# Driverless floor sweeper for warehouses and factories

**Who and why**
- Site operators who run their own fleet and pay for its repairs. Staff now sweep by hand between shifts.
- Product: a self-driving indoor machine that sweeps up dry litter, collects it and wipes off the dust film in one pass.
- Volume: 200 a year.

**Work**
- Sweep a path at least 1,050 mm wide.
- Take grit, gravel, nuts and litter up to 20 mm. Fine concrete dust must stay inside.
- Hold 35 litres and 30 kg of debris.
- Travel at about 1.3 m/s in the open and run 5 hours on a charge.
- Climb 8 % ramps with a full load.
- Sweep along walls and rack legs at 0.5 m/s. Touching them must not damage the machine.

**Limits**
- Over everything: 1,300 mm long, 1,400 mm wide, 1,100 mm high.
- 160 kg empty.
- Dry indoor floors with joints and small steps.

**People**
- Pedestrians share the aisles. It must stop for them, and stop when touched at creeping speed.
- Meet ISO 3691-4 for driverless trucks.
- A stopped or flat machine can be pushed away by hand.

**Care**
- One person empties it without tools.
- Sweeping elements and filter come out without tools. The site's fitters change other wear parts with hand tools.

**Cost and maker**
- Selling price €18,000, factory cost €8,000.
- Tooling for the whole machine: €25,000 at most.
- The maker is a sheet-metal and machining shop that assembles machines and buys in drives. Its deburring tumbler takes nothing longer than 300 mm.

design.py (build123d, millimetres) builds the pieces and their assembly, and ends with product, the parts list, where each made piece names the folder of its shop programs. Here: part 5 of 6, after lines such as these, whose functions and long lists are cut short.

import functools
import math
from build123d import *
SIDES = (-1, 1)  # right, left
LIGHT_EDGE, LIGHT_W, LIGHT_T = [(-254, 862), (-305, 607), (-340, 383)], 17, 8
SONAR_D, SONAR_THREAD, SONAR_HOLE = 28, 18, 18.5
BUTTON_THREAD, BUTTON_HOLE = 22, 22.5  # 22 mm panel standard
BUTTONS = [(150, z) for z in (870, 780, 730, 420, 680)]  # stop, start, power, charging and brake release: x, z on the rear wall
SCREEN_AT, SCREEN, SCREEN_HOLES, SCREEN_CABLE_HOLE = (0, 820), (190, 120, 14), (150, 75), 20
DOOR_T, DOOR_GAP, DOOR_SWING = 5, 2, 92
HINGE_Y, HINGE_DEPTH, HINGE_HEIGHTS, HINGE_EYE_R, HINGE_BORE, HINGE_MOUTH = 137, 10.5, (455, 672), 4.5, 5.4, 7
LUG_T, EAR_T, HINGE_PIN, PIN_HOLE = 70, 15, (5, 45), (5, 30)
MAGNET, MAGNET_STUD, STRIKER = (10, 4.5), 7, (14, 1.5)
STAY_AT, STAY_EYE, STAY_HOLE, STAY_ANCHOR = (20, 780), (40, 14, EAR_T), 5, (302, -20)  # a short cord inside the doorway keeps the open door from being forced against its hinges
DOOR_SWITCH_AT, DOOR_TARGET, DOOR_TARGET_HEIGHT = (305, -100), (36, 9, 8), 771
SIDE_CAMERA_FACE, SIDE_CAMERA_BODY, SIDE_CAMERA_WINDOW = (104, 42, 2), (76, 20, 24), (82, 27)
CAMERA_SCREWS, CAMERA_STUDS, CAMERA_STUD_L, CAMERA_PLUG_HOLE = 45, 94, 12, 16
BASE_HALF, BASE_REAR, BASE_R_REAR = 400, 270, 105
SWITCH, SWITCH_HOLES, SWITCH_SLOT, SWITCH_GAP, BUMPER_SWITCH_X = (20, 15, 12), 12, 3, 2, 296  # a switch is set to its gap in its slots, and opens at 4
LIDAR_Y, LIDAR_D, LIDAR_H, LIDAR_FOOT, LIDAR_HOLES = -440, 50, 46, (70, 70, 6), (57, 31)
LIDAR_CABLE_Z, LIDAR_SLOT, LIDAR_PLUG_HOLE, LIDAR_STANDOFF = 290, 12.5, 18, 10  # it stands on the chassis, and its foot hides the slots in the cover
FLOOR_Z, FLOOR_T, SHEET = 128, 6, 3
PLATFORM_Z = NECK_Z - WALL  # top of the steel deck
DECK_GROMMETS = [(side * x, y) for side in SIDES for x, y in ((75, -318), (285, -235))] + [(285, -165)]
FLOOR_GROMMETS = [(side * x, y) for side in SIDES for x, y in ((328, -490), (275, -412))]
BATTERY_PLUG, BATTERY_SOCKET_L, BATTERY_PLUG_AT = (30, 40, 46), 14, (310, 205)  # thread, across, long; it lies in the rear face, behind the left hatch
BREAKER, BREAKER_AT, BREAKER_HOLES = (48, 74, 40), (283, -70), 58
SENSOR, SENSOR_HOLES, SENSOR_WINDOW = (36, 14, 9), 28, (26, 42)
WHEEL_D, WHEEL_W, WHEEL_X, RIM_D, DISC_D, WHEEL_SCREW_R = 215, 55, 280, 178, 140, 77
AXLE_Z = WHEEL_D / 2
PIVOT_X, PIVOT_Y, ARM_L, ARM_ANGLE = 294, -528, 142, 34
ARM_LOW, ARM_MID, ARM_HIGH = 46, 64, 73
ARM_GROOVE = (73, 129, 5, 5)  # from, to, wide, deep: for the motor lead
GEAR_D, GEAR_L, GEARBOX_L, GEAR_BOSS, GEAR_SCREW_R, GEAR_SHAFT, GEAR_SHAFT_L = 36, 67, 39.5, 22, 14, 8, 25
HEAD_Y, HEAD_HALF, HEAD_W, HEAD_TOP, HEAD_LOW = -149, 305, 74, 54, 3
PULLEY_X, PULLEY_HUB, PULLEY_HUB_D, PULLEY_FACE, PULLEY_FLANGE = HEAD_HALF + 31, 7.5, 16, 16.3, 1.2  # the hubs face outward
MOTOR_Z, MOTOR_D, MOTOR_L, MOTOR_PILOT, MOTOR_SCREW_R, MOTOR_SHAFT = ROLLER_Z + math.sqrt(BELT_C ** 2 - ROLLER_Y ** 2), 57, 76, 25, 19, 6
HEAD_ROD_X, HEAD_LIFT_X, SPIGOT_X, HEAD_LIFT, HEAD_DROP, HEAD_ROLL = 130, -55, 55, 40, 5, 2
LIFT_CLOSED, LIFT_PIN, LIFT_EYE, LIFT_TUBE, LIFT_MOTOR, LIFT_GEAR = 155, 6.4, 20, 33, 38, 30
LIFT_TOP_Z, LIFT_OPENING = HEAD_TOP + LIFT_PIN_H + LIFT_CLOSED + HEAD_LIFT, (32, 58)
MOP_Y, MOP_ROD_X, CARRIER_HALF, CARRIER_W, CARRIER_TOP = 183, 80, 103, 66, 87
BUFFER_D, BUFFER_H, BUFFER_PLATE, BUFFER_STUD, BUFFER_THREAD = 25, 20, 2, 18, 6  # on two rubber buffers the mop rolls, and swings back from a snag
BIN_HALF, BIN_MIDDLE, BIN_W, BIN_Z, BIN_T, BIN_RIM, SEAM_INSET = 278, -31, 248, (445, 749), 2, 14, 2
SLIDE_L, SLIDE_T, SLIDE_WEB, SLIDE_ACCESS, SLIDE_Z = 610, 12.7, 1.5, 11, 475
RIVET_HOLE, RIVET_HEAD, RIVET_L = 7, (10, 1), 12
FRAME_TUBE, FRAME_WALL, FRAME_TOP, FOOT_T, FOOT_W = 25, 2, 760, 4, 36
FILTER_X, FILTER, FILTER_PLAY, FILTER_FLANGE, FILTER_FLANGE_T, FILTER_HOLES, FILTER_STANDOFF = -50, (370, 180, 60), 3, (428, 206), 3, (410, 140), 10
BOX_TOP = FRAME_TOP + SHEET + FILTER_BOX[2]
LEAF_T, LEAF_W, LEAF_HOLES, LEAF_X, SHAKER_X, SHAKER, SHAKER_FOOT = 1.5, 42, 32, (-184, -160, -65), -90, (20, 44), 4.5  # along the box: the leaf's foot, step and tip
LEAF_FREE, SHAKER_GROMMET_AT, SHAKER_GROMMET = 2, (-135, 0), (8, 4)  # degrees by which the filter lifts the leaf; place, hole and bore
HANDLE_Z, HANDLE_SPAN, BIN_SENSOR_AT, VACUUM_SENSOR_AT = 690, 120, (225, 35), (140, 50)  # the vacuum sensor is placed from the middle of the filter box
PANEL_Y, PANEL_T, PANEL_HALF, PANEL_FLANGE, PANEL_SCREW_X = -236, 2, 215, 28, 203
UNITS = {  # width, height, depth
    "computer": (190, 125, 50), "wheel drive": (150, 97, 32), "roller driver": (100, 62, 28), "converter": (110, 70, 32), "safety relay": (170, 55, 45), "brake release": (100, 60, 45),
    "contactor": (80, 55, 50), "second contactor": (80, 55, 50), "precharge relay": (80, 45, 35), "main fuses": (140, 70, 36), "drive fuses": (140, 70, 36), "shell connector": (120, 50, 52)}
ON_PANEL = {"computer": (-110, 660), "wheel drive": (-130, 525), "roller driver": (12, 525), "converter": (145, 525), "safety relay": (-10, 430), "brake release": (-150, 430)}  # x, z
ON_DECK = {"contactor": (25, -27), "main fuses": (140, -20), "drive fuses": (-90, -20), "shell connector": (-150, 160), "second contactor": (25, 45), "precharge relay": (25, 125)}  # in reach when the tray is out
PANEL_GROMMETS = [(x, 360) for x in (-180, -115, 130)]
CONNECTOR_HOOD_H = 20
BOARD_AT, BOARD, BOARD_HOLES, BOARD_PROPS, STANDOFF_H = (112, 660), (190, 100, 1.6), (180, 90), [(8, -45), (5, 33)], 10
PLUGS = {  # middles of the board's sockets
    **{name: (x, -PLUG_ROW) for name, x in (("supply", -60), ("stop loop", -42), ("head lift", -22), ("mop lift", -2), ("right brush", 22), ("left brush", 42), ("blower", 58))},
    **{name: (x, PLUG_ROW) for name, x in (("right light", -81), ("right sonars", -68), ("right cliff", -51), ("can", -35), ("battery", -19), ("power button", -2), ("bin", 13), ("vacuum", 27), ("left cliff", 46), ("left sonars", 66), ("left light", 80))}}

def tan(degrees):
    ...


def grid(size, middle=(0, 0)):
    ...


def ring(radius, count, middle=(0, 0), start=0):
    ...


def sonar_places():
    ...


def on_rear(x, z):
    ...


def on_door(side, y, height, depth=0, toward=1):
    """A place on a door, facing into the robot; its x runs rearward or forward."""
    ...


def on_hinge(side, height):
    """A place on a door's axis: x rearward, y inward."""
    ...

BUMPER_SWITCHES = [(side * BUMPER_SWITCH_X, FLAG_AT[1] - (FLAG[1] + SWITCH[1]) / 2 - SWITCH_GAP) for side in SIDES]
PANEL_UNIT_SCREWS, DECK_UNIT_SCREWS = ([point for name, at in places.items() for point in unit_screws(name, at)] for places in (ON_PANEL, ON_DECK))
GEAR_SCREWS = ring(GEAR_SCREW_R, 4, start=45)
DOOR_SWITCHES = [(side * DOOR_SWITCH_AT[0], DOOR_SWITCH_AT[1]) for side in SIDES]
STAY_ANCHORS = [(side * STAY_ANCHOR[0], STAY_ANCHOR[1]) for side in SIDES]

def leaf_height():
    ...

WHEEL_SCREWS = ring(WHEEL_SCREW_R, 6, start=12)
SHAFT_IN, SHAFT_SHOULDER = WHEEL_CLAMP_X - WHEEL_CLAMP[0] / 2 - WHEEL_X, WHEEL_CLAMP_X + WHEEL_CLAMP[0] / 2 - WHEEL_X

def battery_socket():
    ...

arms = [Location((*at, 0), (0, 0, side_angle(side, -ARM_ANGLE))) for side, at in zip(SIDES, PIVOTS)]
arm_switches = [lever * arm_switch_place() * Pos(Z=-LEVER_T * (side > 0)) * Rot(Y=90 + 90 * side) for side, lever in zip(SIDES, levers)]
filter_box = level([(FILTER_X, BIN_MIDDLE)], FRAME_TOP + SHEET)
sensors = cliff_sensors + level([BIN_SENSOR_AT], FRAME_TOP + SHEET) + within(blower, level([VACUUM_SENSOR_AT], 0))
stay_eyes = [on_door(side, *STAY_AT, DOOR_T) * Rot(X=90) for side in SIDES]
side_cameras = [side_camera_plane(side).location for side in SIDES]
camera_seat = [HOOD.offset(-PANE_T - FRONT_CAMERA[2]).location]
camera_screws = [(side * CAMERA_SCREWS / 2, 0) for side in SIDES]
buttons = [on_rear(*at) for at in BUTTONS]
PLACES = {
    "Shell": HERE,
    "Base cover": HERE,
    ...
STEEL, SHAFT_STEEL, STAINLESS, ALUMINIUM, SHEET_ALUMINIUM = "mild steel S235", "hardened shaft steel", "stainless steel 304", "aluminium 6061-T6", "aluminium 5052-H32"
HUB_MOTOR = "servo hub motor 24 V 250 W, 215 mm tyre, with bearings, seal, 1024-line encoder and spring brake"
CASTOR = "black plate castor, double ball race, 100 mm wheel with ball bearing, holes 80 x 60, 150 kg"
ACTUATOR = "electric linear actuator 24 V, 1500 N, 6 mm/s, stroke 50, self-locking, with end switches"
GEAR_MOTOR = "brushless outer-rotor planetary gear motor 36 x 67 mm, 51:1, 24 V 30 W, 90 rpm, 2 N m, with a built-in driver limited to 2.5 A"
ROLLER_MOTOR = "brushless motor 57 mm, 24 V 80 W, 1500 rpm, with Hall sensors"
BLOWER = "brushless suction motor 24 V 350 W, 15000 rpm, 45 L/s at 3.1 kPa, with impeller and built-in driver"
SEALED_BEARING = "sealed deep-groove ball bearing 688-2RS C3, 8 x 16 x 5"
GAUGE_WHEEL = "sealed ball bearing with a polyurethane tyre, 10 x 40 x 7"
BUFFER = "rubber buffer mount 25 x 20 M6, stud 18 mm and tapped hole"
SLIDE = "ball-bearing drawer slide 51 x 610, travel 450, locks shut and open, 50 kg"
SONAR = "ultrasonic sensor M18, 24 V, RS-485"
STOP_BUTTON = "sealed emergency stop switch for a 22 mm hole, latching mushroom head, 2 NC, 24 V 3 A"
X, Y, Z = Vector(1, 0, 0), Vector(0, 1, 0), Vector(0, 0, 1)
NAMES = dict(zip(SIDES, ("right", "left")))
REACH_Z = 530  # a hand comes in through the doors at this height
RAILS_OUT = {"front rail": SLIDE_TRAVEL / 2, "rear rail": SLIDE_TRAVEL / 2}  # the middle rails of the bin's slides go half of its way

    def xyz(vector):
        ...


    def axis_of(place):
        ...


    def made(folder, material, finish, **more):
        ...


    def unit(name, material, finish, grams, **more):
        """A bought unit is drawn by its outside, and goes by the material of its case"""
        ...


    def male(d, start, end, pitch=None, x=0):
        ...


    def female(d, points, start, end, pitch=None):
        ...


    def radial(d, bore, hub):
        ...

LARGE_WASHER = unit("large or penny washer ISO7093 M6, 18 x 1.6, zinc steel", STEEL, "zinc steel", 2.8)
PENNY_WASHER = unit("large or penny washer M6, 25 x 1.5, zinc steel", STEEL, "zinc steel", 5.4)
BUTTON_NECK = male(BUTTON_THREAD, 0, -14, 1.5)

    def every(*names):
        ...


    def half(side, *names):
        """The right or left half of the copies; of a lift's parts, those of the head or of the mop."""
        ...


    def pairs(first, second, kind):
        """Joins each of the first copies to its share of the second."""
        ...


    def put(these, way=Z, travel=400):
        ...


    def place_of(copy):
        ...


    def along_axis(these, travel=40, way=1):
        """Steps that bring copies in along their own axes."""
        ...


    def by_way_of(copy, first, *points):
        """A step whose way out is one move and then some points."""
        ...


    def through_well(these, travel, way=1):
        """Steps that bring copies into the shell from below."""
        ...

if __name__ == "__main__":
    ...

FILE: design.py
    def behind_slide(copy):
        """A step that brings a screw through the nearer door and round the end of a slide."""
        out = axis_of(place_of(copy)) * 25
        at = place_of(copy).position + out
        end, beyond = (math.copysign(x, at.X) for x in (SLIDE_L / 2 + 20, BASE_HALF + 50))
        return by_way_of(copy, out, (end, at.Y, at.Z), (end, BIN_MIDDLE, at.Z), (beyond, BIN_MIDDLE, at.Z))

    def group(name, first, *steps):
        return {"group": name, "steps": [{"put": first}, *steps]}

    def joint(name, kind, on, moves, at, axis, **more):
        return {"name": name, "type": kind, "on": on, "moves": moves, "at": xyz(at), "axis": xyz(axis), **more}

    def drive(name, fixed, moving, rated, peak, speed, brake=False):
        return {"joint": name, "by": [fixed, moving], "rated": rated, "peak": peak, "speed": speed, "brake": brake}

    def arm_steps(side):
        name, washers, screws = NAMES[side], half(side, "Arm washer"), half(side, "Arm screw, thread lock")
        return [
            group(f"{name} lever", half(side, "Pivot rod"), put(half(side, "Swing lever"), Z, 20), *along_axis(washers[1:]), *along_axis(screws[1:]),
                  *along_axis(half(side, "Arm switch"), 20), *along_axis(half(side, "Arm switch screw"))), put([f"@{name} lever"], Z, 200),
            {"put": half(side, "Return spring"), "path": [[0, 0, 20], [0, -200, 0]]}, *along_axis(half(side, "Spring anchor"), 20), *along_axis(half(side, "Stop washer")), *along_axis(half(side, "Stop screw")),
            group(f"{name} arm", half(side, "Brush arm"), put(half(side, "Brush motor", "Brush shaft"), Z, 50), *along_axis(half(side, "Brush motor screw")),
                  group(f"{name} can", half(side, "Motor can"), *along_axis(half(side, "Can insert"))), put([f"@{name} can"], Z, 80),
                  *along_axis(half(side, "Can screw")), group(f"{name} hub", half(side, "Brush hub"), *along_axis(half(side, "Hub pin"))), put([f"@{name} hub"], -Z, 40), *along_axis(half(side, "Hub set screw"))),
            put(half(side, "Float spring"), -Z, 100), put([f"@{name} arm"], -Z, 150), *along_axis(washers[:1]), *along_axis(screws[:1])]

    def end_steps(side, name, *more):
        """An end of the head is pressed together on the bench; its stub then slides into the roller."""
        stub, holder, end = (f"{name.lower()} {word}" for word in ("stub", "holder", "end"))
        bearing = group(stub, [f"{name} stub-1"], *more, put(half(side, "Bearing inner ring", "Bearing outer ring"), X * side, 60))
        return [group(end, [f"{name} end block-1"], put(half(side, "Gauge wheel ring", "Gauge wheel"), X * side, 60),
                      group(holder, [f"{name} holder-1"], bearing, put([f"@{stub}"], X * -side, 60)), put([f"@{holder}"], X * -side, 60), *along_axis(["Holder screw-1", "Adjusting screw-1"] * (side < 0))),
                put([f"@{end}"], X * side, 70)]

    def jamb_steps(side):
        inward, number = axis_of(on_door(side, 0, 0)), (side + 3) // 2
        return [*[by_way_of(copy, inward * 60, (0, BIN_MIDDLE, REACH_Z), (0, BIN_MIDDLE, FLOOR_Z)) for copy in half(side, "Hinge lug") + [f"Catch block-{number}"]],
                *through_well(half(side, "Hinge pin"), PIN_HOLE[1] + 5), *along_axis([f"Magnet-{number}"], 80, -1), *through_well([f"Magnet nut-{number}"], 40)]

    def door_steps(side):
        """The door is hung on its pins while it stands open."""
        name, inward, hinge = NAMES[side], axis_of(on_door(side, 0, 0)), on_hinge(side, HINGE_HEIGHTS[0])
        return [group(f"{name} door", half(side, "Door"), put(half(side, "Finger cup", "Hinge ear", "Stay eye", "Door target") + [f"Striker-{(side + 3) // 2}"], inward, 40)),
                {"put": [f"@{name} door"], "turn": {"at": xyz(hinge.position), "axis": xyz(axis_of(hinge)), "angle": DOOR_SWING - 5}, "path": [xyz(axis_of(hinge) * side * (EAR_T + 2)), xyz(Y * -40), xyz(inward * -100)]}]

    CLINCHED = {  # pressed into each sheet before it is welded or coated
        "Right rail-1": every("Clinch nut M6")[0:2] + every("Clinch nut M6")[4:6], "Left rail-1": every("Clinch nut M6")[2:4] + every("Clinch nut M6")[6:8],
        "Deck-1": every("Shell stud") + every("Clinch nut M5")[:6] + every("Clinch nut M4")[:len(DECK_UNIT_SCREWS)] + every("Apron standoff"),
        "Electronics panel-1": every("Clinch nut M5")[6:] + every("Clinch nut M4")[len(DECK_UNIT_SCREWS):] + every("Standoff"),
        "Lidar bridge-1": every("Lidar standoff"), "Blower plate-1": every("Filter standoff"), "Filter box-1": every("Blower stud"), "Shaker leaf-1": every("Shaker stud")}

    def clinched(name, sheet, *steps):
        """A group that starts with a sheet and its self-clinching parts."""
        nuts = [copy for copy in CLINCHED[sheet] if copy.startswith("Clinch nut")]
        return group(name, [sheet], *along_axis(nuts, 10), *along_axis([copy for copy in CLINCHED[sheet] if copy not in nuts], 20, -1), *steps)

    # ------------------------------------------------------------ cables
    def run(d, *corners, body="chassis"):
        """Points and directions along straight legs, with a bend of four diameters at each corner."""
        corners = [Vector(corner) for corner in corners]
        ways = [(b - a).normalized() for a, b in zip(corners, corners[1:])]
        points = [(corners[0], ways[0])]
        for corner, before, after in zip(corners[1:], ways, ways[1:]):
            reach = 4 * d * tan(before.get_angle(after) / 2)
            points += [(corner - before * reach, before), (corner + after * reach, after)]
        return [[body, xyz(point), xyz(way)] for point, way in points + [(corners[-1], ways[-1])]]

    def cable(d, *corners, colour="black", start=()):
        return {"d": d, "finish": f"{colour} rubber", "through": [*start, *run(d, *corners)]}

    def lane(point, number):
        """In front of the electronics, each cable keeps to one of some upright layers."""
        return Vector(point.X, PANEL_Y - 80 - 8 * number, point.Z)

    def socket(name, across_by, number, row=0):
        """The last two corners of a cable that ends in a unit on the panel."""
        (x, z), (_, height, depth) = ON_PANEL[name], UNITS[name]
        end = Vector(x + across_by, PANEL_Y - PANEL_T - depth + 3, z - height / 2 + 12 + 26 * row)
        return [lane(end, number), end]

    def terminal(name, across_by, z=392):
        """The first two corners of a cable that starts at a unit on the deck."""
        (x, y), (_, height, depth) = ON_DECK[name], UNITS[name]
        return [(x + across_by, y - height / 2 + 12, height_z) for height_z in (PLATFORM_Z + depth - 3, z)]

    def plug(name, number):
        end = Vector(BOARD_AT[0] + PLUGS[name][0], PANEL_Y - PANEL_T - STANDOFF_H - BOARD[2], BOARD_AT[1] + PLUGS[name][1])
        return [lane(end, number), end]

    def patch(d, first, second, colour="black"):
        return cable(d, *first[::-1], *second, colour=colour)

    def rise(grommet, corner, low, high):
        """Up through a quarter of one of the deck's grommets."""
        x, y = grid((14, 14), DECK_GROMMETS[grommet])[corner]
        return [(x, y, low), (x, y, high)]

    def forward(grommet, column, row, number, y=-170):
        """Through one of nine places in a grommet of the panel."""
        x, z = PANEL_GROMMETS[grommet]
        start = Vector(x + 9 * column, y, z + 9 * row)
        return [start, lane(start, number)]

    def from_shell(column, row, number):
        return forward(0, column, row, number, CONNECTOR_Y - UNITS["shell connector"][1] / 2)

    def to_hood(number, z, row=0):
        """Down into one of twelve places in a row on the shell connector's hood."""
        return [(CONNECTOR_X + 7 * (number - 5.5), CONNECTOR_Y + 12 * row, height) for height in (z, PLATFORM_Z + UNITS["shell connector"][2] + CONNECTOR_HOOD_H)]

    def tail(place, depth, out, lift=0):
        """The first two corners of a cable that leaves the back of a part."""
        return [(place * Pos(Z=-depth - more)).position + Z * lift for more in (0, out)]

    def from_sensor(place, way, out, across_by=0):
        """The first two corners of a cable that leaves the right or left end of a sensor."""
        middle = (place * Pos(Z=SENSOR[2] / 2)).position + Y * across_by
        return [middle + X * way * (SENSOR[0] / 2 + more) for more in (0, out)]

    def from_battery(dx, dz, y, z):
        """The first corners of a lead that leaves the battery's plug in a loop."""
        start = battery_socket().position + Vector(dx, -BATTERY_SOCKET_L, dz)
        return [start, (start.X, y, start.Z), (start.X, y, z)]

    RIGHT_FRONT, RIGHT_SIDE, LEFT_FRONT, LEFT_SIDE, OVER_HEAD = range(5)
    (CONNECTOR_X, CONNECTOR_Y), OVER_BATTERY, UNDER_DECK, OVER_DECK, BREAKER_TOP = ON_DECK["shell connector"], 252, 289, 392, PLATFORM_Z + BREAKER[2] - 8
    CABLES = [
        # power
        cable(8, *from_battery(7, -4, -108, 268), *rise(LEFT_SIDE, 3, 268, OVER_DECK), *[(BREAKER_AT[0] + 15, BREAKER_AT[1], z) for z in (OVER_DECK, BREAKER_TOP)], colour="red"),
        cable(8, *[(BREAKER_AT[0] - 15, BREAKER_AT[1], z) for z in (BREAKER_TOP, OVER_DECK)], *terminal("main fuses", 50)[::-1], colour="red"),
        cable(8, *from_battery(-7, -4, -108, 268), *rise(LEFT_SIDE, 1, 268, OVER_DECK), (190, -212, OVER_DECK), *terminal("main fuses", 30)[::-1]),
        cable(8, *terminal("main fuses", -34, 405), *terminal("contactor", 16, 405)[::-1], colour="red"),
        cable(8, *terminal("contactor", -16, 405), *terminal("second contactor", 16, 405)[::-1], colour="red"),
        cable(8, *terminal("second contactor", -16, 405), *terminal("drive fuses", 34, 405)[::-1], colour="red"),
        cable(4, *[(ON_DECK[name][0], ON_DECK[name][1] + dy, z) for name, dy, z in (("second contactor", 20, 372), ("second contactor", 20, OVER_DECK))], *terminal("precharge relay", 0)[::-1]),
        cable(8, *terminal("main fuses", -50, 388), (25, -105, 388), *terminal("drive fuses", 50, 388)[::-1]),
        cable(6, *terminal("drive fuses", -45), *forward(1, -1, 0, 0), *socket("wheel drive", 24, 0), colour="red"),
        cable(6, *terminal("drive fuses", -33), *forward(1, 0, 1, 0), *socket("wheel drive", 36, 0)),
        cable(5, *terminal("drive fuses", -21), *forward(1, 0, -1, 4), *socket("roller driver", -10, 4)),
        cable(6, *terminal("drive fuses", -9), *forward(1, 1, 0, 3), (-45, PANEL_Y - 80 - 8 * 3, 470), lane(Vector(FILTER_X, 0, BOX_TOP + 70), 3), (FILTER_X, BIN_MIDDLE - 46, BOX_TOP + 70)),
        cable(4, *[(filter_box[0] * Pos(x, 0, leaf_height() + 14)).position for x in (SHAKER_X - SHAKER[1] / 2, SHAKER_GROMMET_AT[0])], (FILTER_X + SHAKER_GROMMET_AT[0], BIN_MIDDLE, BOX_TOP + 22),
              lane(Vector(-90, 0, 850), 5), lane(Vector(12, 0, 600), 8), *socket("roller driver", 0, 8)),
        cable(5, *terminal("main fuses", -20), *forward(2, -1, 0, 0), *socket("converter", 0, 0)),
        cable(5, *terminal("main fuses", -10), *forward(2, 0, 1, 2), *plug("supply", 2)),
        cable(4, *terminal("main fuses", 0), *forward(2, 1, 0, 0), *socket("safety relay", 23, 0)),
        cable(6, *[(x, y, 345) for x, y in ((-120, CONNECTOR_Y - 25), (-120, 87), (155, 87), (155, 15))]),  # charging
        patch(5, socket("converter", -25, 1), socket("computer", 70, 1)),
        # stop circuit and bus
        cable(4, *terminal("contactor", 0, 410), (-20, -120, 410), *forward(1, 1, 1, 0), *socket("safety relay", -8, 0)),
        cable(4, *terminal("second contactor", 0, 388), *terminal("contactor", 6, 388)[::-1]),
        patch(3, socket("computer", 50, 9), socket("safety relay", -12, 9, 1), "yellow"),
        patch(3, socket("safety relay", -46, 0), socket("wheel drive", 46, 0), "yellow"),
        cable(3, *[(5, y, LIDAR_CABLE_Z) for y in (LIDAR_Y + LIDAR_D / 2, -360)], *rise(LEFT_FRONT, 0, LIDAR_CABLE_Z, 395), *socket("safety relay", 36, 1), colour="yellow"),
        cable(3, *from_shell(0, 1, 0), *socket("brake release", 0, 0), colour="yellow"),
        patch(3, socket("brake release", 24, 2), socket("safety relay", -65, 2)),
        patch(4, socket("brake release", 14, 0), socket("wheel drive", -7, 0)),
        cable(5, *from_shell(1, -1, 2), *socket("safety relay", -22, 2), colour="yellow"),
        patch(5, socket("safety relay", 8, 0), plug("stop loop", 0)),
        patch(3, socket("computer", 10, 0), socket("wheel drive", 5, 0), "grey"),
        patch(3, socket("wheel drive", 54, 0), socket("roller driver", -25, 0), "grey"),
        patch(3, socket("roller driver", 10, 3), plug("can", 3), "grey"),
        cable(4, *from_battery(0, 7, -125, 255), *rise(LEFT_SIDE, 0, 255, 480), lane(Vector(245, 0, 540), 1), *plug("battery", 1), colour="grey"),
        # motors
        cable(7, (-WHEEL_X - SHAFT_IN - 15, 0, AXLE_Z), (-120, 0, AXLE_Z), (-120, 0, UNDER_DECK), (-120, -270, UNDER_DECK), *rise(RIGHT_FRONT, 0, UNDER_DECK, 440), *socket("wheel drive", -45, 1)),
        cable(7, (WHEEL_X + SHAFT_IN + 15, 0, AXLE_Z), (120, 0, AXLE_Z), (120, 0, UNDER_DECK), (120, -270, UNDER_DECK), *rise(LEFT_FRONT, 2, UNDER_DECK, 440), *socket("wheel drive", -20, 3)),
        cable(4, (HEAD_LIFT_X - LIFT_MOTOR, HEAD_Y, LIFT_TOP_Z - 14), (HEAD_LIFT_X - LIFT_MOTOR, HEAD_Y, 296), *rise(RIGHT_FRONT, 3, 296, 545), *plug("head lift", 1)),
        cable(4, (-LIFT_MOTOR, MOP_Y, LIFT_TOP_Z - 14), (-LIFT_MOTOR, MOP_Y, UNDER_DECK), (-15, 0, UNDER_DECK), (-15, -230, UNDER_DECK), *rise(LEFT_FRONT, 1, UNDER_DECK, 560), *plug("mop lift", 1)),
        cable(6, (245, -120, 235), *rise(OVER_HEAD, 0, 285, 410), (262, -240, 410), (255, -290, 455), *socket("roller driver", 26, 1),
              start=run(6, *[(250, HEAD_Y, MOTOR_Z + MOTOR_D / 2 + more) for more in (0, 10)], body="head")),
        cable(3, (FILTER_X, BIN_MIDDLE - 46, BOX_TOP + 86), lane(Vector(FILTER_X, 0, BOX_TOP + 86), 1), lane(Vector(100, 0, 760), 3), *plug("blower", 3), colour="grey"),
        # sensors
        cable(5, (0, LIDAR_Y + LIDAR_D / 2, LIDAR_CABLE_Z), (0, -360, LIDAR_CABLE_Z), *rise(RIGHT_FRONT, 2, LIDAR_CABLE_Z, 560), *socket("computer", 25, 0), colour="blue"),
        cable(3, *from_sensor(sensors[6], 1, 13), (256, -290, FRAME_TOP + 8), *plug("bin", 1), colour="grey"),
        cable(3, *from_sensor(sensors[7], 1, 50), (158, -60, FRAME_TOP + 30), (158, -290, FRAME_TOP + 30), *plug("vacuum", 0), colour="grey"),
        cable(8, *from_shell(0, 0, 1), *socket("computer", -70, 1), colour="grey"),  # cameras and screen
        cable(3, *from_shell(-1, 1, 2), *plug("right light", 2), colour="grey"),
        cable(3, *from_shell(-1, 0, 2), *plug("right sonars", 2), colour="grey"),
        cable(3, *from_shell(1, 1, 5), *plug("power button", 5), colour="grey"),
        cable(3, *from_shell(1, 0, 5), *plug("left sonars", 5), colour="grey"),
        cable(3, *from_shell(0, -1, 6), *plug("left light", 6), colour="grey"),
        # the shell's own loom
        cable(4, *tail(camera_seat[0], 0, 20), (0, -345, 850), (-160, -300, 880), *to_hood(3, 905), colour="grey"),
        *[cable(4, *tail(place, SIDE_CAMERA_BODY[2], 30), (side * 215, CONNECTOR_Y, 800), *to_hood(number, 800), colour="grey") for side, place, number in zip(SIDES, side_cameras, (2, 6))],
        cable(5, *tail(on_rear(*SCREEN_AT), 0, 90), *to_hood(5, SCREEN_AT[1]), colour="grey"),
        *[cable(d, *tail(place, depth, 50), *to_hood(number, place.position.Z), colour=colour) for place, d, depth, number, colour in zip(buttons, (4, 4, 4, 6), (45, 35, 35, 30), (4, 7, 8, 11), ("yellow", "yellow", "grey", "black"))],
        cable(4, *tail(buttons[4], 35, 50), *to_hood(11, BUTTONS[4][1], 1), colour="yellow"),
    ]
    for k, (side, name) in enumerate(NAMES.items()):
        beside = RIGHT_SIDE if side < 0 else LEFT_SIDE
        ((x, y), (cliff_x, cliff_y)), groove = FLOOR_GROMMETS[2 * k:2 * k + 2], [(arms[k] * Pos(at, 0, ARM_HIGH - 2.1)).position for at in (ARM_L - GEAR_D / 2, ARM_GROOVE[0] + 22)]
        light = Plane(PLACES["Light strip"][k]).location * Pos(LIGHT_EDGE[2][0] - 6, LIGHT_EDGE[2][1] + 20) * Rot(X=90 - 90 * side)
        chain = [sonar_places()[number] for number in (4 * k, 12 + k, 4 * k + 1, 4 * k + 3, 4 * k + 2, 9 + 2 * k, 8 + 2 * k)]
        CABLES += [
            cable(4, (x, y, FLOOR_Z - 6), (x, y, 152), (side * 335, -405, 152), (side * 335, -405, OVER_BATTERY), *rise(beside, 2, OVER_BATTERY, 560), lane(Vector(side * 230, 0, 590), (4, 0)[k]), *plug(f"{name} brush", (4, 0)[k]),
                  start=run(4, *groove, body=f"{name} arm")),
            # one lead, with a core for each, loops from the rear cliff sensor over those at the side and in front to the board
            cable(3, *from_sensor(sensors[2 + k], side, 16), (side * 232, sensors[2 + k].position.Y, OVER_BATTERY), (side * 232, -340, OVER_BATTERY),
                  *[(cliff_x - side * 2.5, cliff_y, z) for z in (OVER_BATTERY, 112)], *from_sensor(sensors[k], -side, 36, 2.5)[::-1], colour="grey"),
            cable(3, *from_sensor(sensors[k], -side, 30, -2.5), *[(cliff_x + side * 2.5, cliff_y, z) for z in (112, OVER_BATTERY)], *[(*DECK_GROMMETS[beside], z) for z in (OVER_BATTERY - 4, 350)], (side * 285, -300, 350),
                  *from_sensor(sensors[4 + k], side, 22)[::-1], colour="grey"),
            cable(3, (side * 362, -505, 165), (side * 362, -405, 165), (side * 350, -405, OVER_BATTERY), *[(side * 297, DECK_GROMMETS[beside][1], z) for z in (OVER_BATTERY - 4, 372)], (side * 297, -290, 372),
                  lane(Vector(side * 262, 0, 425), 8), *socket("safety relay", (-30, 64)[k], 8, 1), colour="yellow", start=run(3, *[(arm_switches[k] * Pos(-side * (SWITCH[0] / 2 + out), 0, SWITCH[2] / 2)).position for out in (0, 14)], body=f"{name} arm")),
            cable(3, *[(BUMPER_SWITCHES[k][0], y, PLATFORM_Z + SWITCH[2] / 2) for y in (BUMPER_SWITCHES[k][1] - SWITCH[1] / 2, 60)], (side * 320, 0, 350), (side * 320, -290, 350), lane(Vector(side * 275, 0, 410), 9),
                  *socket("safety relay", (-24, 57)[k], 9, 1), colour="yellow"),
            cable(3, *[(DOOR_SWITCHES[k][0], y, FRAME_TOP + 8) for y in (DOOR_SWITCH_AT[1] - SENSOR[0] / 2, -290)], lane(Vector(side * 240, 0, 640), 8), *socket("safety relay", (-18, 50)[k], 8, 1), colour="yellow"),
            cable(3, *from_sensor(sensors[4 + k], -side, 30), lane(Vector(side * 170, 0, 480), 7), *plug(f"{name} cliff", 7), colour="grey"),
            cable(3, *tail(light, LIGHT_T / 2, 20), (side * 352, -300, 360), (side * 352, 110, 360), (side * 280, CONNECTOR_Y, 435), *to_hood(10 * k, 435)),
            cable(3, *tail(chain[0], 30, 40, 4), *to_hood(1 + 8 * k, 463), colour="grey")]
        for first, second in zip(chain, chain[1:]):
            up = math.copysign(3, second.position.Z - first.position.Z)
            CABLES.append(cable(3, *tail(first, 30, 22, up), *tail(second, 30, 22, -up)[::-1], colour="grey"))
        # the door's stay: a cord that lies slack on the blower plate while the door is shut
        eye, slack = (stay_eyes[k] * Pos(0, STAY_EYE[1] / 2)).position, FRAME_TOP + 16
        CABLES.append({"d": 3, "finish": "black plastic", "through": [
            *run(3, (*STAY_ANCHORS[k], FRAME_TOP - 3), (*STAY_ANCHORS[k], slack), (side * 292, -75, slack), (side * 264, -75, slack), (side * 280, -10, slack)),
            *run(3, eye + Z * 20 - X * side * 14, eye + Z * 20, eye + Z * -9, body=f"{name} door")]})

    product = {
        "name": "Autonomous industrial floor sweeper",
        "yearly": 200,
        # But for the thumb screws, every screw that has no lock nut goes into its metal thread with medium thread lock; only some names say so
        "pieces": {
            "Shell": made("shell", "HDPE", "#c6c9ca plastic"),
            "Base cover": made("base_cover", "HDPE", "#2b2b2c plastic"),
            "Top cap": made("top_cap", "ABS", "#2b2b2c plastic"),
            "Rear cap boss": made("rear_cap_boss", "ABS", "black plastic"),
            "Front cap boss": made("front_cap_boss", "ABS", "black plastic"),
            "Cap insert": {"bought": "INSERT M5x10"},
            "Cap screw": unit("knurled thumb screw M5 x 12, with collar, head 20 x 11.5", "stainless steel 303", "stainless steel", 15.7, threads=male(5, 0, -12)),
            "Shell stud": {"bought": "STUD M6x30"},
            "Guide spacer": unit("steel round spacer M6 x 7, plain, outside 12", STEEL, "zinc steel", 4.4),
            "Shell pad": unit("large or penny washer M6, 40 x 2, zinc steel", STEEL, "zinc steel", 19.2),
            "Shell spacer": unit("aluminium round spacer M6 x 5, plain, outside 12", "aluminium 6061-T6", "aluminium", 1.1),
            "Shell washer": PENNY_WASHER,
            "Shell nut": {"bought": "ISO7040 M6"},
            "Door": made("door", "ABS", "#c6c9ca plastic"),
            "Finger cup": made("finger_cup", "PA12", "black plastic"),
            "Hinge lug": made("hinge_lug", "HDPE", "#c6c9ca plastic"),
            "Hinge ear": made("hinge_ear", "ABS", "#c6c9ca plastic"),
            "Hinge pin": unit("grooved pin 5 x 45, half-length taper grooves, ISO 8745", "stainless steel 304", "stainless steel", 7),
            "Stay eye": made("stay_eye", "ABS", "#c6c9ca plastic"),
            "Door target": unit("self-adhesive coded magnet 36 x 9 x 8", "ABS", "yellow plastic", 8),
            "Hatch": made("hatch", "ABS", "#2b2b2c plastic"),
            "Battery hatch": made("battery_hatch", "ABS", "#2b2b2c plastic"),
            "Catch block": made("catch_block", "HDPE", "black plastic"),
            "Magnet": unit("neodymium pot magnet 10 x 4.5 with M3 stud, 25 N", "mild steel S235", "nickel", 3, threads=male(3, 0, MAGNET_STUD)),
            "Magnet nut": {"bought": "ISO10511 M3"},
            "Striker": unit("self-adhesive steel counter plate for magnets, 14 x 1.5", "mild steel S235", "zinc steel", 1.8),
            "Bumper flag": made("bumper_flag", STEEL, "zinc steel"),
            "Flag washer": unit("large or penny washer ISO7093 M4, 12 x 1, zinc steel", STEEL, "zinc steel", 0.8),
            "Flag screw": {"bought": "ISO7380 M4x10"},
            "Bumper spring": made("bumper_spring", "spring steel", "steel"),
            "Bumper anchor": unit("shoulder screw 6 x 16, M5, ISO 7379, 12.9", "alloy steel 42CrMo4", "blackened steel", 7.3, threads=male(5, -2.4, -9.5)),
            "Bumper switch": unit("inductive safety switch 24 V, 20 x 15 x 12, range 4, normally open", "ABS", "yellow plastic", 12),
            "Bumper switch screw": {"bought": "ISO4762 M3x16"},
            "Camera hood": made("camera_hood", "PA12", "#8d9092 plastic"),
            "Hood screw": {"bought": "TAPPING 3.5x16"},
            "Camera window": made("camera_window", "acrylic", "#141416 plastic"),
            "Apron": made("apron", STEEL, "black paint"),
            "Apron standoff": {"bought": "STANDOFF M4x12"},
            "Apron screw": {"bought": "ISO7380 M4x8"},
            "Floor plate": made("floor_plate", STEEL, "black paint"),
            "Left rail": made("left_rail", STEEL, "black paint"),
            "Right rail": made("right_rail", STEEL, "black paint"),
            "Bulkhead": made("bulkhead", STEEL, "black paint"),
            "Lidar bridge": made("lidar_bridge", STEEL, "black paint"),
            "Stop post": made("stop_post", "structural steel S355", "black paint"),
            "Spring post": made("spring_post", STEEL, "black paint"),
            "Battery stop": made("battery_stop", STEEL, "black paint"),
            "Deck": made("deck", STEEL, "black paint"),
            "Hanger ear": made("hanger_ear", STEEL, "black paint"),
            "Deck screw": {"bought": "ISO4762 M6x12"},
            "Clinch nut M6": {"bought": "CLINCH M6"},
            "Clinch nut M5": {"bought": "CLINCH M5"},
            "Clinch nut M4": {"bought": "CLINCH M4"},
            "Deck grommet": unit("snap-in rubber cable bushing, hole 40, bore 32, for 3 mm sheet", "rubber", "black rubber", 6, flexible=True),
            "Floor grommet": unit("snap-in rubber cable bushing, hole 16, bore 12, for 6 mm sheet", "rubber", "black rubber", 2, flexible=True),
            "Wheel grommet": unit("snap-in rubber cable bushing, hole 40, bore 32, for 6 mm sheet", "rubber", "black rubber", 7, flexible=True),
            "Wheel clamp": made("wheel_clamp", ALUMINIUM, "black paint"),
            "Wheel clamp screw": {"bought": "ISO4762 M8x20"},
            "Clamp cap": made("clamp_cap", STEEL, "black paint"),
            "Clamp cap screw": {"bought": "ISO4762 M8x25"},
            "Hub stator": unit(HUB_MOTOR, "mild steel S235", "blackened steel", 2900),
            "Hub rotor": unit(HUB_MOTOR, "aluminium 6061-T6", "aluminium", 2200, threads=female(4, WHEEL_SCREWS, WHEEL_W / 2 - 7, WHEEL_W / 2 - 15.5)),
            "Hub cover screw": {"bought": "ISO4762 M4x8"},
            "Tyre": unit(HUB_MOTOR, "rubber", "black rubber", 700),
            "Castor plate": unit(CASTOR, "mild steel S235", "blackened steel", 295),
            "Castor fork": unit(CASTOR, "mild steel S235", "blackened steel", 304),
            "Castor wheel": unit(CASTOR, "PA6", "black plastic", 198),
            "Castor bolt": {"bought": "ISO4762 M8x20"},
            "Castor nut": {"bought": "ISO7040 M8"},
            "Guide housing": made("guide_housing", ALUMINIUM, "aluminium"),
            "Bush": unit("linear ball bush 12 x 21 x 30, standard, 410 N", "bearing steel 100Cr6", "steel", 32),
            "Pivot housing": made("pivot_housing", ALUMINIUM, "aluminium"),
            "Pivot bush": unit("slide-rotary ball bush 12 x 21 x 30, sealed, for a shaft that slides and turns", "bearing steel 100Cr6", "steel", 36),
            "Guide screw": {"bought": "ISO4762 M5x12"},
            "Guide rod": made("guide_rod", SHAFT_STEEL, "steel"),
            "Rod foot screw, thread lock": {"bought": "ISO10642 M6x30"},
            "Rod washer": PENNY_WASHER,
            "Rod top screw": {"bought": "ISO4762 M6x12"},
            "Lift ear": made("lift_ear", STEEL, "black paint"),
            "Lift housing": unit(ACTUATOR, "aluminium 6061-T6", "aluminium", 673),
            "Lift rod": unit(ACTUATOR, "aluminium 6061-T6", "stainless steel", 217),
            "Lift pin": unit("shoulder screw 6 x 30, M5, ISO 7379, 12.9", "mild steel S235", "blackened steel", 10.4, threads=male(5, -2.4, -9.5)),
            "Lift pin nut": {"bought": "ISO7040 M5"},
            "Pivot rod": made("pivot_rod", "case-hardening steel 16MnCr5", "steel"),
            "Swing lever": made("swing_lever", "alloy steel 42CrMo4", "zinc steel"),
            "Arm switch": unit("inductive safety switch 24 V, 20 x 15 x 12, range 4, normally closed", "ABS", "yellow plastic", 12),
            "Arm switch screw": {"bought": "ISO4762 M3x16"},
            "Stop washer": PENNY_WASHER,
            "Stop screw": {"bought": "ISO4762 M6x12"},
            "Spring anchor": unit("shoulder screw 10 x 16, M8, ISO 7379, 12.9", "mild steel S235", "blackened steel", 24.1, threads=male(8, -2.8, -13)),
            "Float spring": made("float_spring", "stainless steel 304", "stainless steel"),
            "Return spring": made("return_spring", "spring steel", "steel"),
            "Brush arm": made("brush_arm", ALUMINIUM, "aluminium"),
            "Arm washer": unit("large or penny washer ISO7093 M5, 15 x 1, zinc steel", "mild steel S235", "zinc steel", 1.2),
            "Arm screw, thread lock": {"bought": "ISO7380 M5x12"},
            "Brush motor": unit(GEAR_MOTOR, "mild steel S235", "steel", 340, threads=female(3, GEAR_SCREWS, 0, 8)),
            "Brush shaft": unit(GEAR_MOTOR, "mild steel S235", "steel", 20),
            "Brush motor screw": {"bought": "ISO10642 M3x12"},
            "Motor can": made("motor_can", "PA12", "#232324 plastic"),
            "Can insert": {"bought": "INSERT M3x6"},
            "Can screw": {"bought": "ISO10642 M3x16"},
            "Brush hub": made("brush_hub", ALUMINIUM, "aluminium"),
            "Hub pin": {"bought": "ISO2338 5x16"},
            "Hub set screw": {"bought": "ISO4026 M5x8"},
            "Side brush": unit("side brush 366 mm, nylon tufts on a polypropylene disc with a snap-on centre and three drive holes", "PP", "#1c1c1d plastic", 420),
            "Head channel": made("head_channel", STEEL, "black paint"),
            "Head spigot": made("head_spigot", STEEL, "black paint"),
            "Roll ear": made("roll_ear", STEEL, "black paint"),
            "Roll pin": unit("shoulder screw 8 x 40, M6, ISO 7379, 12.9", "alloy steel 42CrMo4", "blackened steel", 23, threads=male(6, -2.6, -11)),
            "Roll pin washer": LARGE_WASHER,
            "Roll pin nut": {"bought": "ISO7040 M6"},
            "Yoke": made("yoke", STEEL, "black paint"),
            "Yoke ear": made("yoke_ear", STEEL, "black paint"),
            "Idler end block": made("idler_end_block", ALUMINIUM, "black paint"),
            "Drive end block": made("drive_end_block", ALUMINIUM, "black paint"),
            "Idler holder": made("idler_holder", ALUMINIUM, "aluminium"),
            "Drive holder": made("drive_holder", ALUMINIUM, "aluminium"),
            "Holder screw": {"bought": "ISO7380 M4x20", "finish": "blackened steel"},
            "Adjusting screw": {"bought": "ISO4026 M4x10", "finish": "blackened steel"},
            "End block screw, thread lock": {"bought": "ISO7380 M4x10", "finish": "blackened steel"},
            "End thumb screw": unit("knurled thumb screw M4 x 8, low, head 16 x 3.5", "stainless steel 303", "stainless steel", 6.3, threads=male(4, 0, -8)),
            "Gauge wheel": unit(GAUGE_WHEEL, "TPU", "black plastic", 14),
            "Gauge wheel ring": unit(GAUGE_WHEEL, "bearing steel 100Cr6", "steel", 5),
            "End skirt": made("end_skirt", "rubber NBR", "black rubber"),
            "Bearing outer ring": unit(SEALED_BEARING, "bearing steel 100Cr6", "steel", 2.7),
            "Bearing inner ring": unit(SEALED_BEARING, "bearing steel 100Cr6", "steel", 1.3),
            "Roller": unit("roller brush 40 x 560, helical rows of nylon tufts on a stainless core, bore 10", "PA6", "#1c1c1d plastic", 380),
            "Idler stub": made("idler_stub", STAINLESS, "stainless steel"),
            "Drive stub": made("drive_stub", STAINLESS, "stainless steel"),
            "Drive pin": {"bought": "ISO2338 3x14"},
            "Front lip": made("front_lip", "rubber NBR", "black rubber"),
            "Rear lip": made("rear_lip", "rubber NBR", "black rubber"),
            "Lip strip": made("lip_strip", STEEL, "black paint"),
            "Lip screw": {"bought": "ISO7380 M3x8", "finish": "blackened steel"},
            "Motor plate": made("motor_plate", STEEL, "black paint"),
            "Motor plate screw, thread lock": {"bought": "ISO7380 M4x12", "finish": "blackened steel"},
            "Roller motor": unit(ROLLER_MOTOR, "aluminium 6061-T6", "black paint", 850, threads=female(4, ring(MOTOR_SCREW_R, 4, start=45), 0, 8)),
            "Roller motor shaft": unit(ROLLER_MOTOR, "mild steel S235", "steel", 14),
            "Roller motor screw, thread lock": {"bought": "ISO7380 M4x10"},
            "Small pulley": unit("timing pulley HTD 3M, 15 teeth, 15 mm belt, bore 6", "aluminium 6061-T6", "aluminium", 9, threads=radial(3, 3, PULLEY_HUB_D / 2)),
            "Small pulley screw": {"bought": "ISO4026 M3x5"},
            "Large pulley": unit("timing pulley HTD 3M without flanges, 16 teeth, 15 mm belt, bore 8", "aluminium 6061-T6", "aluminium", 8, threads=radial(4, 4, PULLEY_HUB_D / 2)),
            "Large pulley screw": {"bought": "ISO4026 M4x4"},
            "Belt": unit("timing belt round-tooth 3 mm, 15 wide, endless, 207 long, 69 teeth", "rubber", "black rubber", 8, flexible=True),
            "Belt guard": made("belt_guard", "PA12", "black plastic"),
            "Guard screw": {"bought": "ISO7380 M3x8", "finish": "blackened steel"},
            "Mop frame": made("mop_frame", SHEET_ALUMINIUM, "aluminium"),
            "Mop carrier": made("mop_carrier", STEEL, "black paint"),
            "Carrier screw, thread lock": {"bought": "ISO10642 M4x8", "finish": "blackened steel"},
            "Buffer": unit(BUFFER, "rubber", "black rubber", 8.8, flexible=True),
            "Buffer nut": unit(BUFFER, STEEL, "zinc steel", 8.4, threads=female(6, [(0, 0)], BUFFER_H, BUFFER_H - BUFFER_THREAD)),
            "Buffer stud": unit(BUFFER, STEEL, "zinc steel", 11.3, threads=male(6, 0, -BUFFER_STUD)),
            "Buffer screw": {"bought": "ISO7380 M6x8"},
            "Spigot wiper": made("spigot_wiper", "rubber NBR", "black rubber"),
            "Hose socket": made("hose_socket", "acetal (POM)", "black plastic"),
            "Hose": unit("suction hose, bore 40, soft polyurethane on a wire helix, with cuffs of 45", "TPU", "#3a3d40 plastic", 360, flexible=True),
            "Hose clip": unit("worm-drive hose clip 40 to 60, 9 wide", "stainless steel 304", "stainless steel", 24, flexible=True),
            "Frame foot": made("frame_foot", STEEL, "black paint"),
            "Frame post": made("frame_post", STEEL, "black paint"),
            "Rivet nut": unit("blind rivet nut M5, flat head, sheet 0.5-3, steel", STEEL, "zinc steel", 2, threads=female(5, [(0, 0)], -6.5, -RIVET_L)),
            "Fixed rail": unit(SLIDE, STEEL, "zinc steel", 450),
            "Middle rail": unit(SLIDE, STEEL, "zinc steel", 430),
            "Tray rail": unit(SLIDE, STEEL, "zinc steel", 340),
            "Rail screw": {"bought": "ISO7380 M5x16"},
            "Bin tray": made("bin_tray", STEEL, "black paint"),
            "Bin key": made("bin_key", STEEL, "black paint"),
            "Tray screw": {"bought": "ISO7380 M4x8"},
            "Tray nut": {"bought": "CLINCH M4"},
            "Blower plate": made("blower_plate", STEEL, "black paint"),
            "Filter box": made("filter_box", STEEL, "black paint"),
            "Filter box end": made("filter_box_end", STEEL, "black paint"),
            "Shaker leaf": made("shaker_leaf", STAINLESS, "stainless steel"),
            "Shaker": unit("sealed electric vibrator 24 V 6 W, 3600 a minute, 20 N, with foot", "aluminium 6061-T6", "aluminium", 90),
            "Shaker stud": unit("self-clinching stud M3 x 12, hardened, for stainless sheet", "stainless steel 420", "stainless steel", 0.7, threads=male(3, LEAF_T, 12)),
            "Shaker nut": {"bought": "ISO10511 M3"},
            "Shaker grommet": unit("snap-in rubber cable bushing, hole 8, bore 4, for 2 mm sheet", "rubber", "black rubber", 1, flexible=True),
            "Inlet spigot": made("inlet_spigot", STEEL, "black paint"),
            "Foot screw": {"bought": "ISO4762 M6x16"},
            "Filter gasket": made("filter_gasket", "foam", "black rubber"),
            "Blower housing": unit(BLOWER, "aluminium 6061-T6", "aluminium", 1250),
            "Impeller": unit(BLOWER, "aluminium 6061-T6", "aluminium", 250),
            "Blower stud": {"bought": "STUD M5x15"},
            "Blower nut": {"bought": "ISO7040 M5"},
            "Bin": made("bin", SHEET_ALUMINIUM, "aluminium"),
            "Bin side": made("bin_side", SHEET_ALUMINIUM, "aluminium"),
            "Bin baffle": made("bin_baffle", SHEET_ALUMINIUM, "aluminium"),
            "Bin grip": made("bin_grip", ALUMINIUM, "aluminium"),
            "Bin seal": unit("self-adhesive hollow D profile 19 x 15, closed-cell EPDM sponge with a slip-coated skin, joined to a ring", "foam", "black rubber", 110),
            "Filter": unit("panel filter 428 x 206 x 63, pleated polyester in an ABS frame, 1.6 m2", "ABS", "white plastic", 680),
            "Filter standoff": {"bought": "STANDOFF M4x10"},
            "Filter screw": unit("knurled thumb screw M4 x 8, low, head 16 x 3.5", "stainless steel 303", "stainless steel", 6.3, threads=male(4, 0, -8)),
            "Bin handle": unit("bow handle 120 x 10, tapped M6", "aluminium 6061-T6", "aluminium", 35, threads=female(6, [(side * HANDLE_SPAN / 2, 0) for side in SIDES], 0, 12)),
            "Handle washer": LARGE_WASHER,
            "Handle screw": {"bought": "ISO7380 M6x12"},
            "Battery": unit("LiFePO4 battery 25.6 V 120 Ah, 100 A, with BMS protection, thermistors, CAN and a remote switch input with off delay", "mild steel S235", "#24457a paint", 25000, threads=[{"male": False, "d": BATTERY_PLUG[0], "pitch": 1.5, "from": xyz(battery_socket().position), "to": xyz(battery_socket().position - Y * BATTERY_SOCKET_L)}]),
            "Battery screw": {"bought": "ISO4017 M6x10"},
            "Battery plug": unit("keyed battery plug 100 A with CAN and switch contacts and a screw collar", "PA6", "orange plastic", 120, threads=male(BATTERY_PLUG[0], 0, -12, 1.5)),
            "Breaker": unit("main switch and circuit breaker (resettable fuse) 48 V DC 80 A", "ABS", "black plastic", 130),
            "Breaker screw": {"bought": "ISO4762 M5x10"},
            "Electronics panel": made("electronics_panel", "galvanised steel DX51D", "zinc steel"),
            "Panel screw": {"bought": "ISO4762 M5x8"},
            "Panel grommet": unit("snap-in rubber cable bushing, hole 40, bore 32, for 2 mm sheet", "rubber", "black rubber", 6, flexible=True),
            "Computer": unit("fanless navigation computer 12 V 35 W with IMU, Wi-Fi, USB 3, Ethernet, CAN and digital outputs", "aluminium 6061-T6", "#3c3f44 paint", 1300),
            "Wheel drive": unit("dual servo drive 24 V 2 x 15 A, 30 A peak, with encoder inputs, safe stop inputs, brake outputs and CAN", "aluminium 6061-T6", "black paint", 430),
            "Roller driver": unit("brushless motor driver 24 V 10 A, 15 A peak, with CAN and a switched output of 1 A", "aluminium 6061-T6", "black paint", 180),
            "Converter": unit("DC-DC converter 24 V to 12 V 10 A", "aluminium 6061-T6", "aluminium", 300),
            "Safety relay": unit("configurable two-channel safety relay 24 V, 16 inputs, a latched stop with 4 contacts of 8 A and a self-resetting stop with 2 outputs", "ABS", "yellow plastic", 360),
            "Contactor": unit("DC contactor 24 V 100 A with coil suppressor and mirror contact", "ABS", "black plastic", 350),
            "Precharge relay": unit("precharge relay 24 V with resistor 10 ohm", "ABS", "black plastic", 110),
            "Brake release": unit("brake release unit 24 V 2 A with its own NiMH backup cells and charger", "ABS", "dark grey plastic", 380),
            "Main fuse block": unit("covered fuse block 32 V 100 A with return bus, fuses 25, 15, 10 and 2 A", "ABS", "black plastic", 260),
            "Drive fuse block": unit("covered fuse block 32 V 100 A with return bus, fuses 40, 15 and 20 A", "ABS", "black plastic", 260),
            "Shell connector": unit("keyed modular connector with latched hood: 25 A, signal and USB 3 contacts", "aluminium 6061-T6", "grey paint", 380),
            "Unit screw": {"bought": "ISO7380 M4x10"},
            "Standoff": {"bought": "STANDOFF M3x12"},
            "Control board": made("control_board", "FR4", "green plastic"),
            "Board screw": {"bought": "ISO4762 M3x6"},
            "Lidar": unit("lidar 270 degrees, 25 m, 12 V 3 W, Ethernet and protective field outputs", "ABS", "#141416 plastic", 150),
            "Lidar standoff": {"bought": "STANDOFF M4x10"},
            "Lidar screw": {"bought": "ISO7380 M4x12", "finish": "blackened steel"},
            "Sonar": unit(SONAR, "ABS", "#1c1c1d plastic", 22, threads=male(SONAR_THREAD, 0, -30, 1)),
            "Sonar nut": unit("thin nut M18 x 1, nylon", "PA6", "black plastic", 1, threads=female(SONAR_THREAD, [(0, 0)], 0, 4, 1)),
            "Side camera": unit("stereo depth camera with front flange and two studs, USB 3, 5 V 2 W", "aluminium 6061-T6", "#1c1c1d paint", 80, threads=[thread for side in SIDES for thread in male(3, 0, -CAMERA_STUD_L, x=side * CAMERA_STUDS / 2)]),
            "Side camera washer": {"bought": "ISO7089 M3"},
            "Side camera nut": {"bought": "ISO10511 M3"},
            "Front camera": unit("stereo depth camera 90 x 21 x 22, USB 3, 5 V 2 W", "aluminium 6061-T6", "#1c1c1d paint", 70, threads=female(3, camera_screws, 0, 7)),
            "Front camera screw": {"bought": "ISO4762 M3x8"},
            "Light strip": unit("LED neon strip 24 V 5 W in a silicone snap-in profile, 17 x 8, 490 long", "silicone", "#3fe0d8 plastic", 90),
            "Range sensor": unit("time-of-flight distance sensor 5 V, 1 to 1200 mm, sealed, with face gasket and analogue output", "ABS", "black plastic", 8),
            "Vacuum sensor": unit("vacuum sensor 5 V, 0 to 10 kPa, flange port with seal, analogue output", "ABS", "black plastic", 8),
            "Sensor screw": {"bought": "ISO4762 M3x12"},
            "Door switch": unit("coded reed safety switch 24 V, 2 NO, 36 x 14 x 9, range 10", "ABS", "yellow plastic", 10),
            "Door switch screw": {"bought": "ISO4762 M3x12"},
            "Sensor bracket": made("sensor_bracket", STEEL, "black paint"),
            "Bracket screw": {"bought": "ISO4762 M3x6"},
            "Screen": unit("touch screen 7 inch, 12 V 5 W, USB-C", "ABS", "#141416 plastic", 380, threads=female(4, grid(SCREEN_HOLES), 0, 8)),
            "Screen screw": {"bought": "ISO7380 M4x12"},
            "Stop button": unit(STOP_BUTTON, "ABS", "yellow plastic", 45, threads=BUTTON_NECK),
            "Stop head": unit(STOP_BUTTON, "ABS", "red plastic", 15),
            "Start button": unit("push button 22 mm, 24 V 2 A, 1 NO", "stainless steel 304", "stainless steel", 25, threads=BUTTON_NECK),
            "Power button": unit("push button 22 mm, 24 V 2 A, latching, 2 poles", "stainless steel 304", "stainless steel", 25, threads=BUTTON_NECK),
            "Charge socket": unit("keyed touch-proof charging socket 22 mm, 2 poles and a pilot contact, 30 V 20 A", "ABS", "black plastic", 30, threads=BUTTON_NECK),
            "Release button": unit("push button 22 mm, 24 V 2 A, 1 NO", "stainless steel 304", "stainless steel", 25, threads=BUTTON_NECK),
            "Button nut": unit("thin nut M22 x 1.5, nylon", "PA6", "black plastic", 2, threads=female(BUTTON_THREAD, [(0, 0)], 0, 4, 1.5)),
        },

        "bodies": {
            "chassis": ["Floor plate-1"],
            **{f"{name} wheel": half(side, "Hub rotor", "Hub cover screw", "Tyre") for side, name in NAMES.items()},
            "castor fork": ["Castor fork-1"],
            "castor wheel": ["Castor wheel-1"],
            **{f"{name} arm": half(side, "Pivot rod", "Swing lever", "Arm switch", "Arm switch screw", "Brush arm", "Arm washer", "Arm screw, thread lock", "Brush motor", "Brush motor screw", "Motor can", "Can insert", "Can screw") for side, name in NAMES.items()},
            **{f"{name} brush": half(side, "Brush shaft", "Brush hub", "Hub pin", "Hub set screw", "Side brush") for side, name in NAMES.items()},
            # A lift's rod and lower pin count as yoke or mop, though the pin runs on in its slot once these rest on the floor
            "yoke": every("Yoke", "Yoke ear", "Rod foot screw, thread lock") + half(-1, "Guide rod", "Rod washer", "Rod top screw", "Lift rod") + ["Lift pin-3", "Lift pin nut-3"],
            "head": every("Head channel", "Head spigot", "Idler end block", "Drive end block", "Idler holder", "Drive holder", "Holder screw", "Adjusting screw", "End block screw, thread lock", "End thumb screw", "Bearing outer ring",
                          "Front lip", "Rear lip", "Lip strip", "Lip screw", "Motor plate", "Motor plate screw, thread lock",
                          "Roller motor", "Roller motor screw, thread lock", "Belt", "Belt guard", "Guard screw", "Roll ear", "Roll pin", "Roll pin washer", "Roll pin nut", "Gauge wheel ring", "End skirt"),
            **{f"{name} gauge wheel": half(side, "Gauge wheel") for side, name in NAMES.items()},
            "roller": every("Roller", "Idler stub", "Drive stub", "Drive pin", "Bearing inner ring", "Large pulley", "Large pulley screw"),
            "roller rotor": every("Roller motor shaft", "Small pulley", "Small pulley screw"),
            "mop": every("Mop frame", "Mop carrier", "Carrier screw, thread lock", "Lift ear", "Buffer", "Buffer nut", "Buffer stud", "Buffer screw") + half(1, "Guide rod", "Rod washer", "Rod top screw", "Lift rod") + ["Lift pin-4", "Lift pin nut-4"],
            "fan": ["Impeller-1"],
            **{f"{name} door": half(side, "Door", "Finger cup", "Hinge ear", "Stay eye", "Door target") + [f"Striker-{(side + 3) // 2}"] for side, name in NAMES.items()},
            "bin": every("Bin", "Bin side", "Bin baffle", "Bin grip", "Bin handle", "Handle washer", "Handle screw", "Bin tray", "Bin key", "Tray rail", "Tray screw", "Tray nut"),
            **{name: [copy] for name, copy in zip(RAILS_OUT, every("Middle rail"))},
            "stop head": ["Stop head-1"],
            "bumper": every("Base cover", "Hatch", "Battery hatch", "Bumper flag", "Flag washer", "Flag screw") + [copy for name in ("Catch block", "Magnet", "Magnet nut", "Striker") for copy in every(name)[2:]],
        },
        "joins": [
            *pairs(every("Left rail", "Right rail", "Bulkhead", "Stop post", "Spring post", "Battery stop"), ["Floor plate-1"], "weld"),
            *[[copy, rail, "weld"] for copy in every("Bulkhead", "Lidar bridge") for rail in every("Left rail", "Right rail")],
            *pairs(every("Hanger ear"), ["Deck-1"], "weld"), *pairs(every("Yoke ear", "Lift ear"), every("Yoke", "Mop carrier"), "weld"), *pairs(every("Head spigot", "Roll ear"), ["Head channel-1"], "weld"),
            *pairs(every("Frame post"), every("Frame foot"), "weld"), *pairs(every("Frame post", "Inlet spigot", "Filter box", "Filter box end"), ["Blower plate-1"], "weld"), *pairs(every("Filter box end"), ["Filter box-1"], "weld"),
            *pairs(every("Bin key"), ["Bin tray-1"], "weld"), ["Bin-1", "Bin tray-1", "rests"], *pairs(every("Tray nut"), ["Bin tray-1"], "press"), *pairs(every("Rivet nut"), every("Frame post"), "crimp"),
            *[[bush, housing, "glue"] for bush, housing in zip(every("Bush", "Pivot bush"), every("Guide housing") * 2 + every("Pivot housing") * 2)],
            *pairs(every("Hub pin"), every("Brush hub"), "press"), *pairs(every("Side brush"), every("Brush hub"), "snap"),
            *pairs(every("Gauge wheel ring"), every("Idler end block", "Drive end block"), "press"), ["End skirt-1", "Idler end block-1", "glue"],
            *pairs(every("Bearing outer ring"), every("Idler holder", "Drive holder"), "press"), *pairs(every("Bearing inner ring"), every("Idler stub", "Drive stub"), "press"), ["Drive pin-1", "Drive stub-1", "press"],
            *pairs(every("Hose clip"), ["Hose-1"], "clamp"), *pairs(every("Hose socket", "Inlet spigot"), ["Hose-1"], "clamp"),
            *[[copy, sheet, "press"] for sheet, copies in CLINCHED.items() for copy in copies],
            *[[copy, side, "weld"] for copy in every("Bin", "Bin baffle") for side in every("Bin side")], *pairs(every("Bin baffle"), ["Bin grip-1"], "weld"),
            ["Filter gasket-1", "Filter-1", "glue"], ["Bin seal-1", "Blower plate-1", "glue"], ["Shaker grommet-1", "Filter box-1", "snap"],
            *pairs(every("Rear cap boss", "Front cap boss"), ["Top cap-1"], "glue"), ["Camera window-1", "Camera hood-1", "glue"], *pairs(every("Light strip"), ["Shell-1"], "snap"),
            *pairs(every("Hinge lug") + every("Catch block")[:2], ["Shell-1"], "weld"), *pairs(every("Catch block")[2:], ["Base cover-1"], "weld"),
            *pairs(every("Can insert"), every("Motor can"), "press"), *pairs(every("Cap insert"), every("Rear cap boss", "Front cap boss"), "press"),  # they are pressed in hot and melt their seats
            *pairs(every("Hinge pin"), every("Hinge lug"), "press"),  # the pins hold by their grooves, which aren't drawn
            *pairs(every("Floor grommet", "Wheel grommet"), ["Floor plate-1"], "snap"), *pairs(every("Deck grommet"), ["Deck-1"], "snap"),
            *pairs(every("Panel grommet"), ["Electronics panel-1"], "snap"), *pairs(every("Stay eye"), every("Door"), "glue"), *pairs(every("Door target"), every("Door"), "glue"),
            *pairs(every("Hinge ear"), every("Door"), "glue"), *pairs(every("Finger cup"), every("Door"), "glue"), *pairs(every("Striker")[:2], every("Door"), "glue"),
            *pairs(every("Striker")[2:], every("Hatch", "Battery hatch"), "glue"), *pairs(every("Striker")[2:], every("Magnet")[2:], "magnet"),
        ],
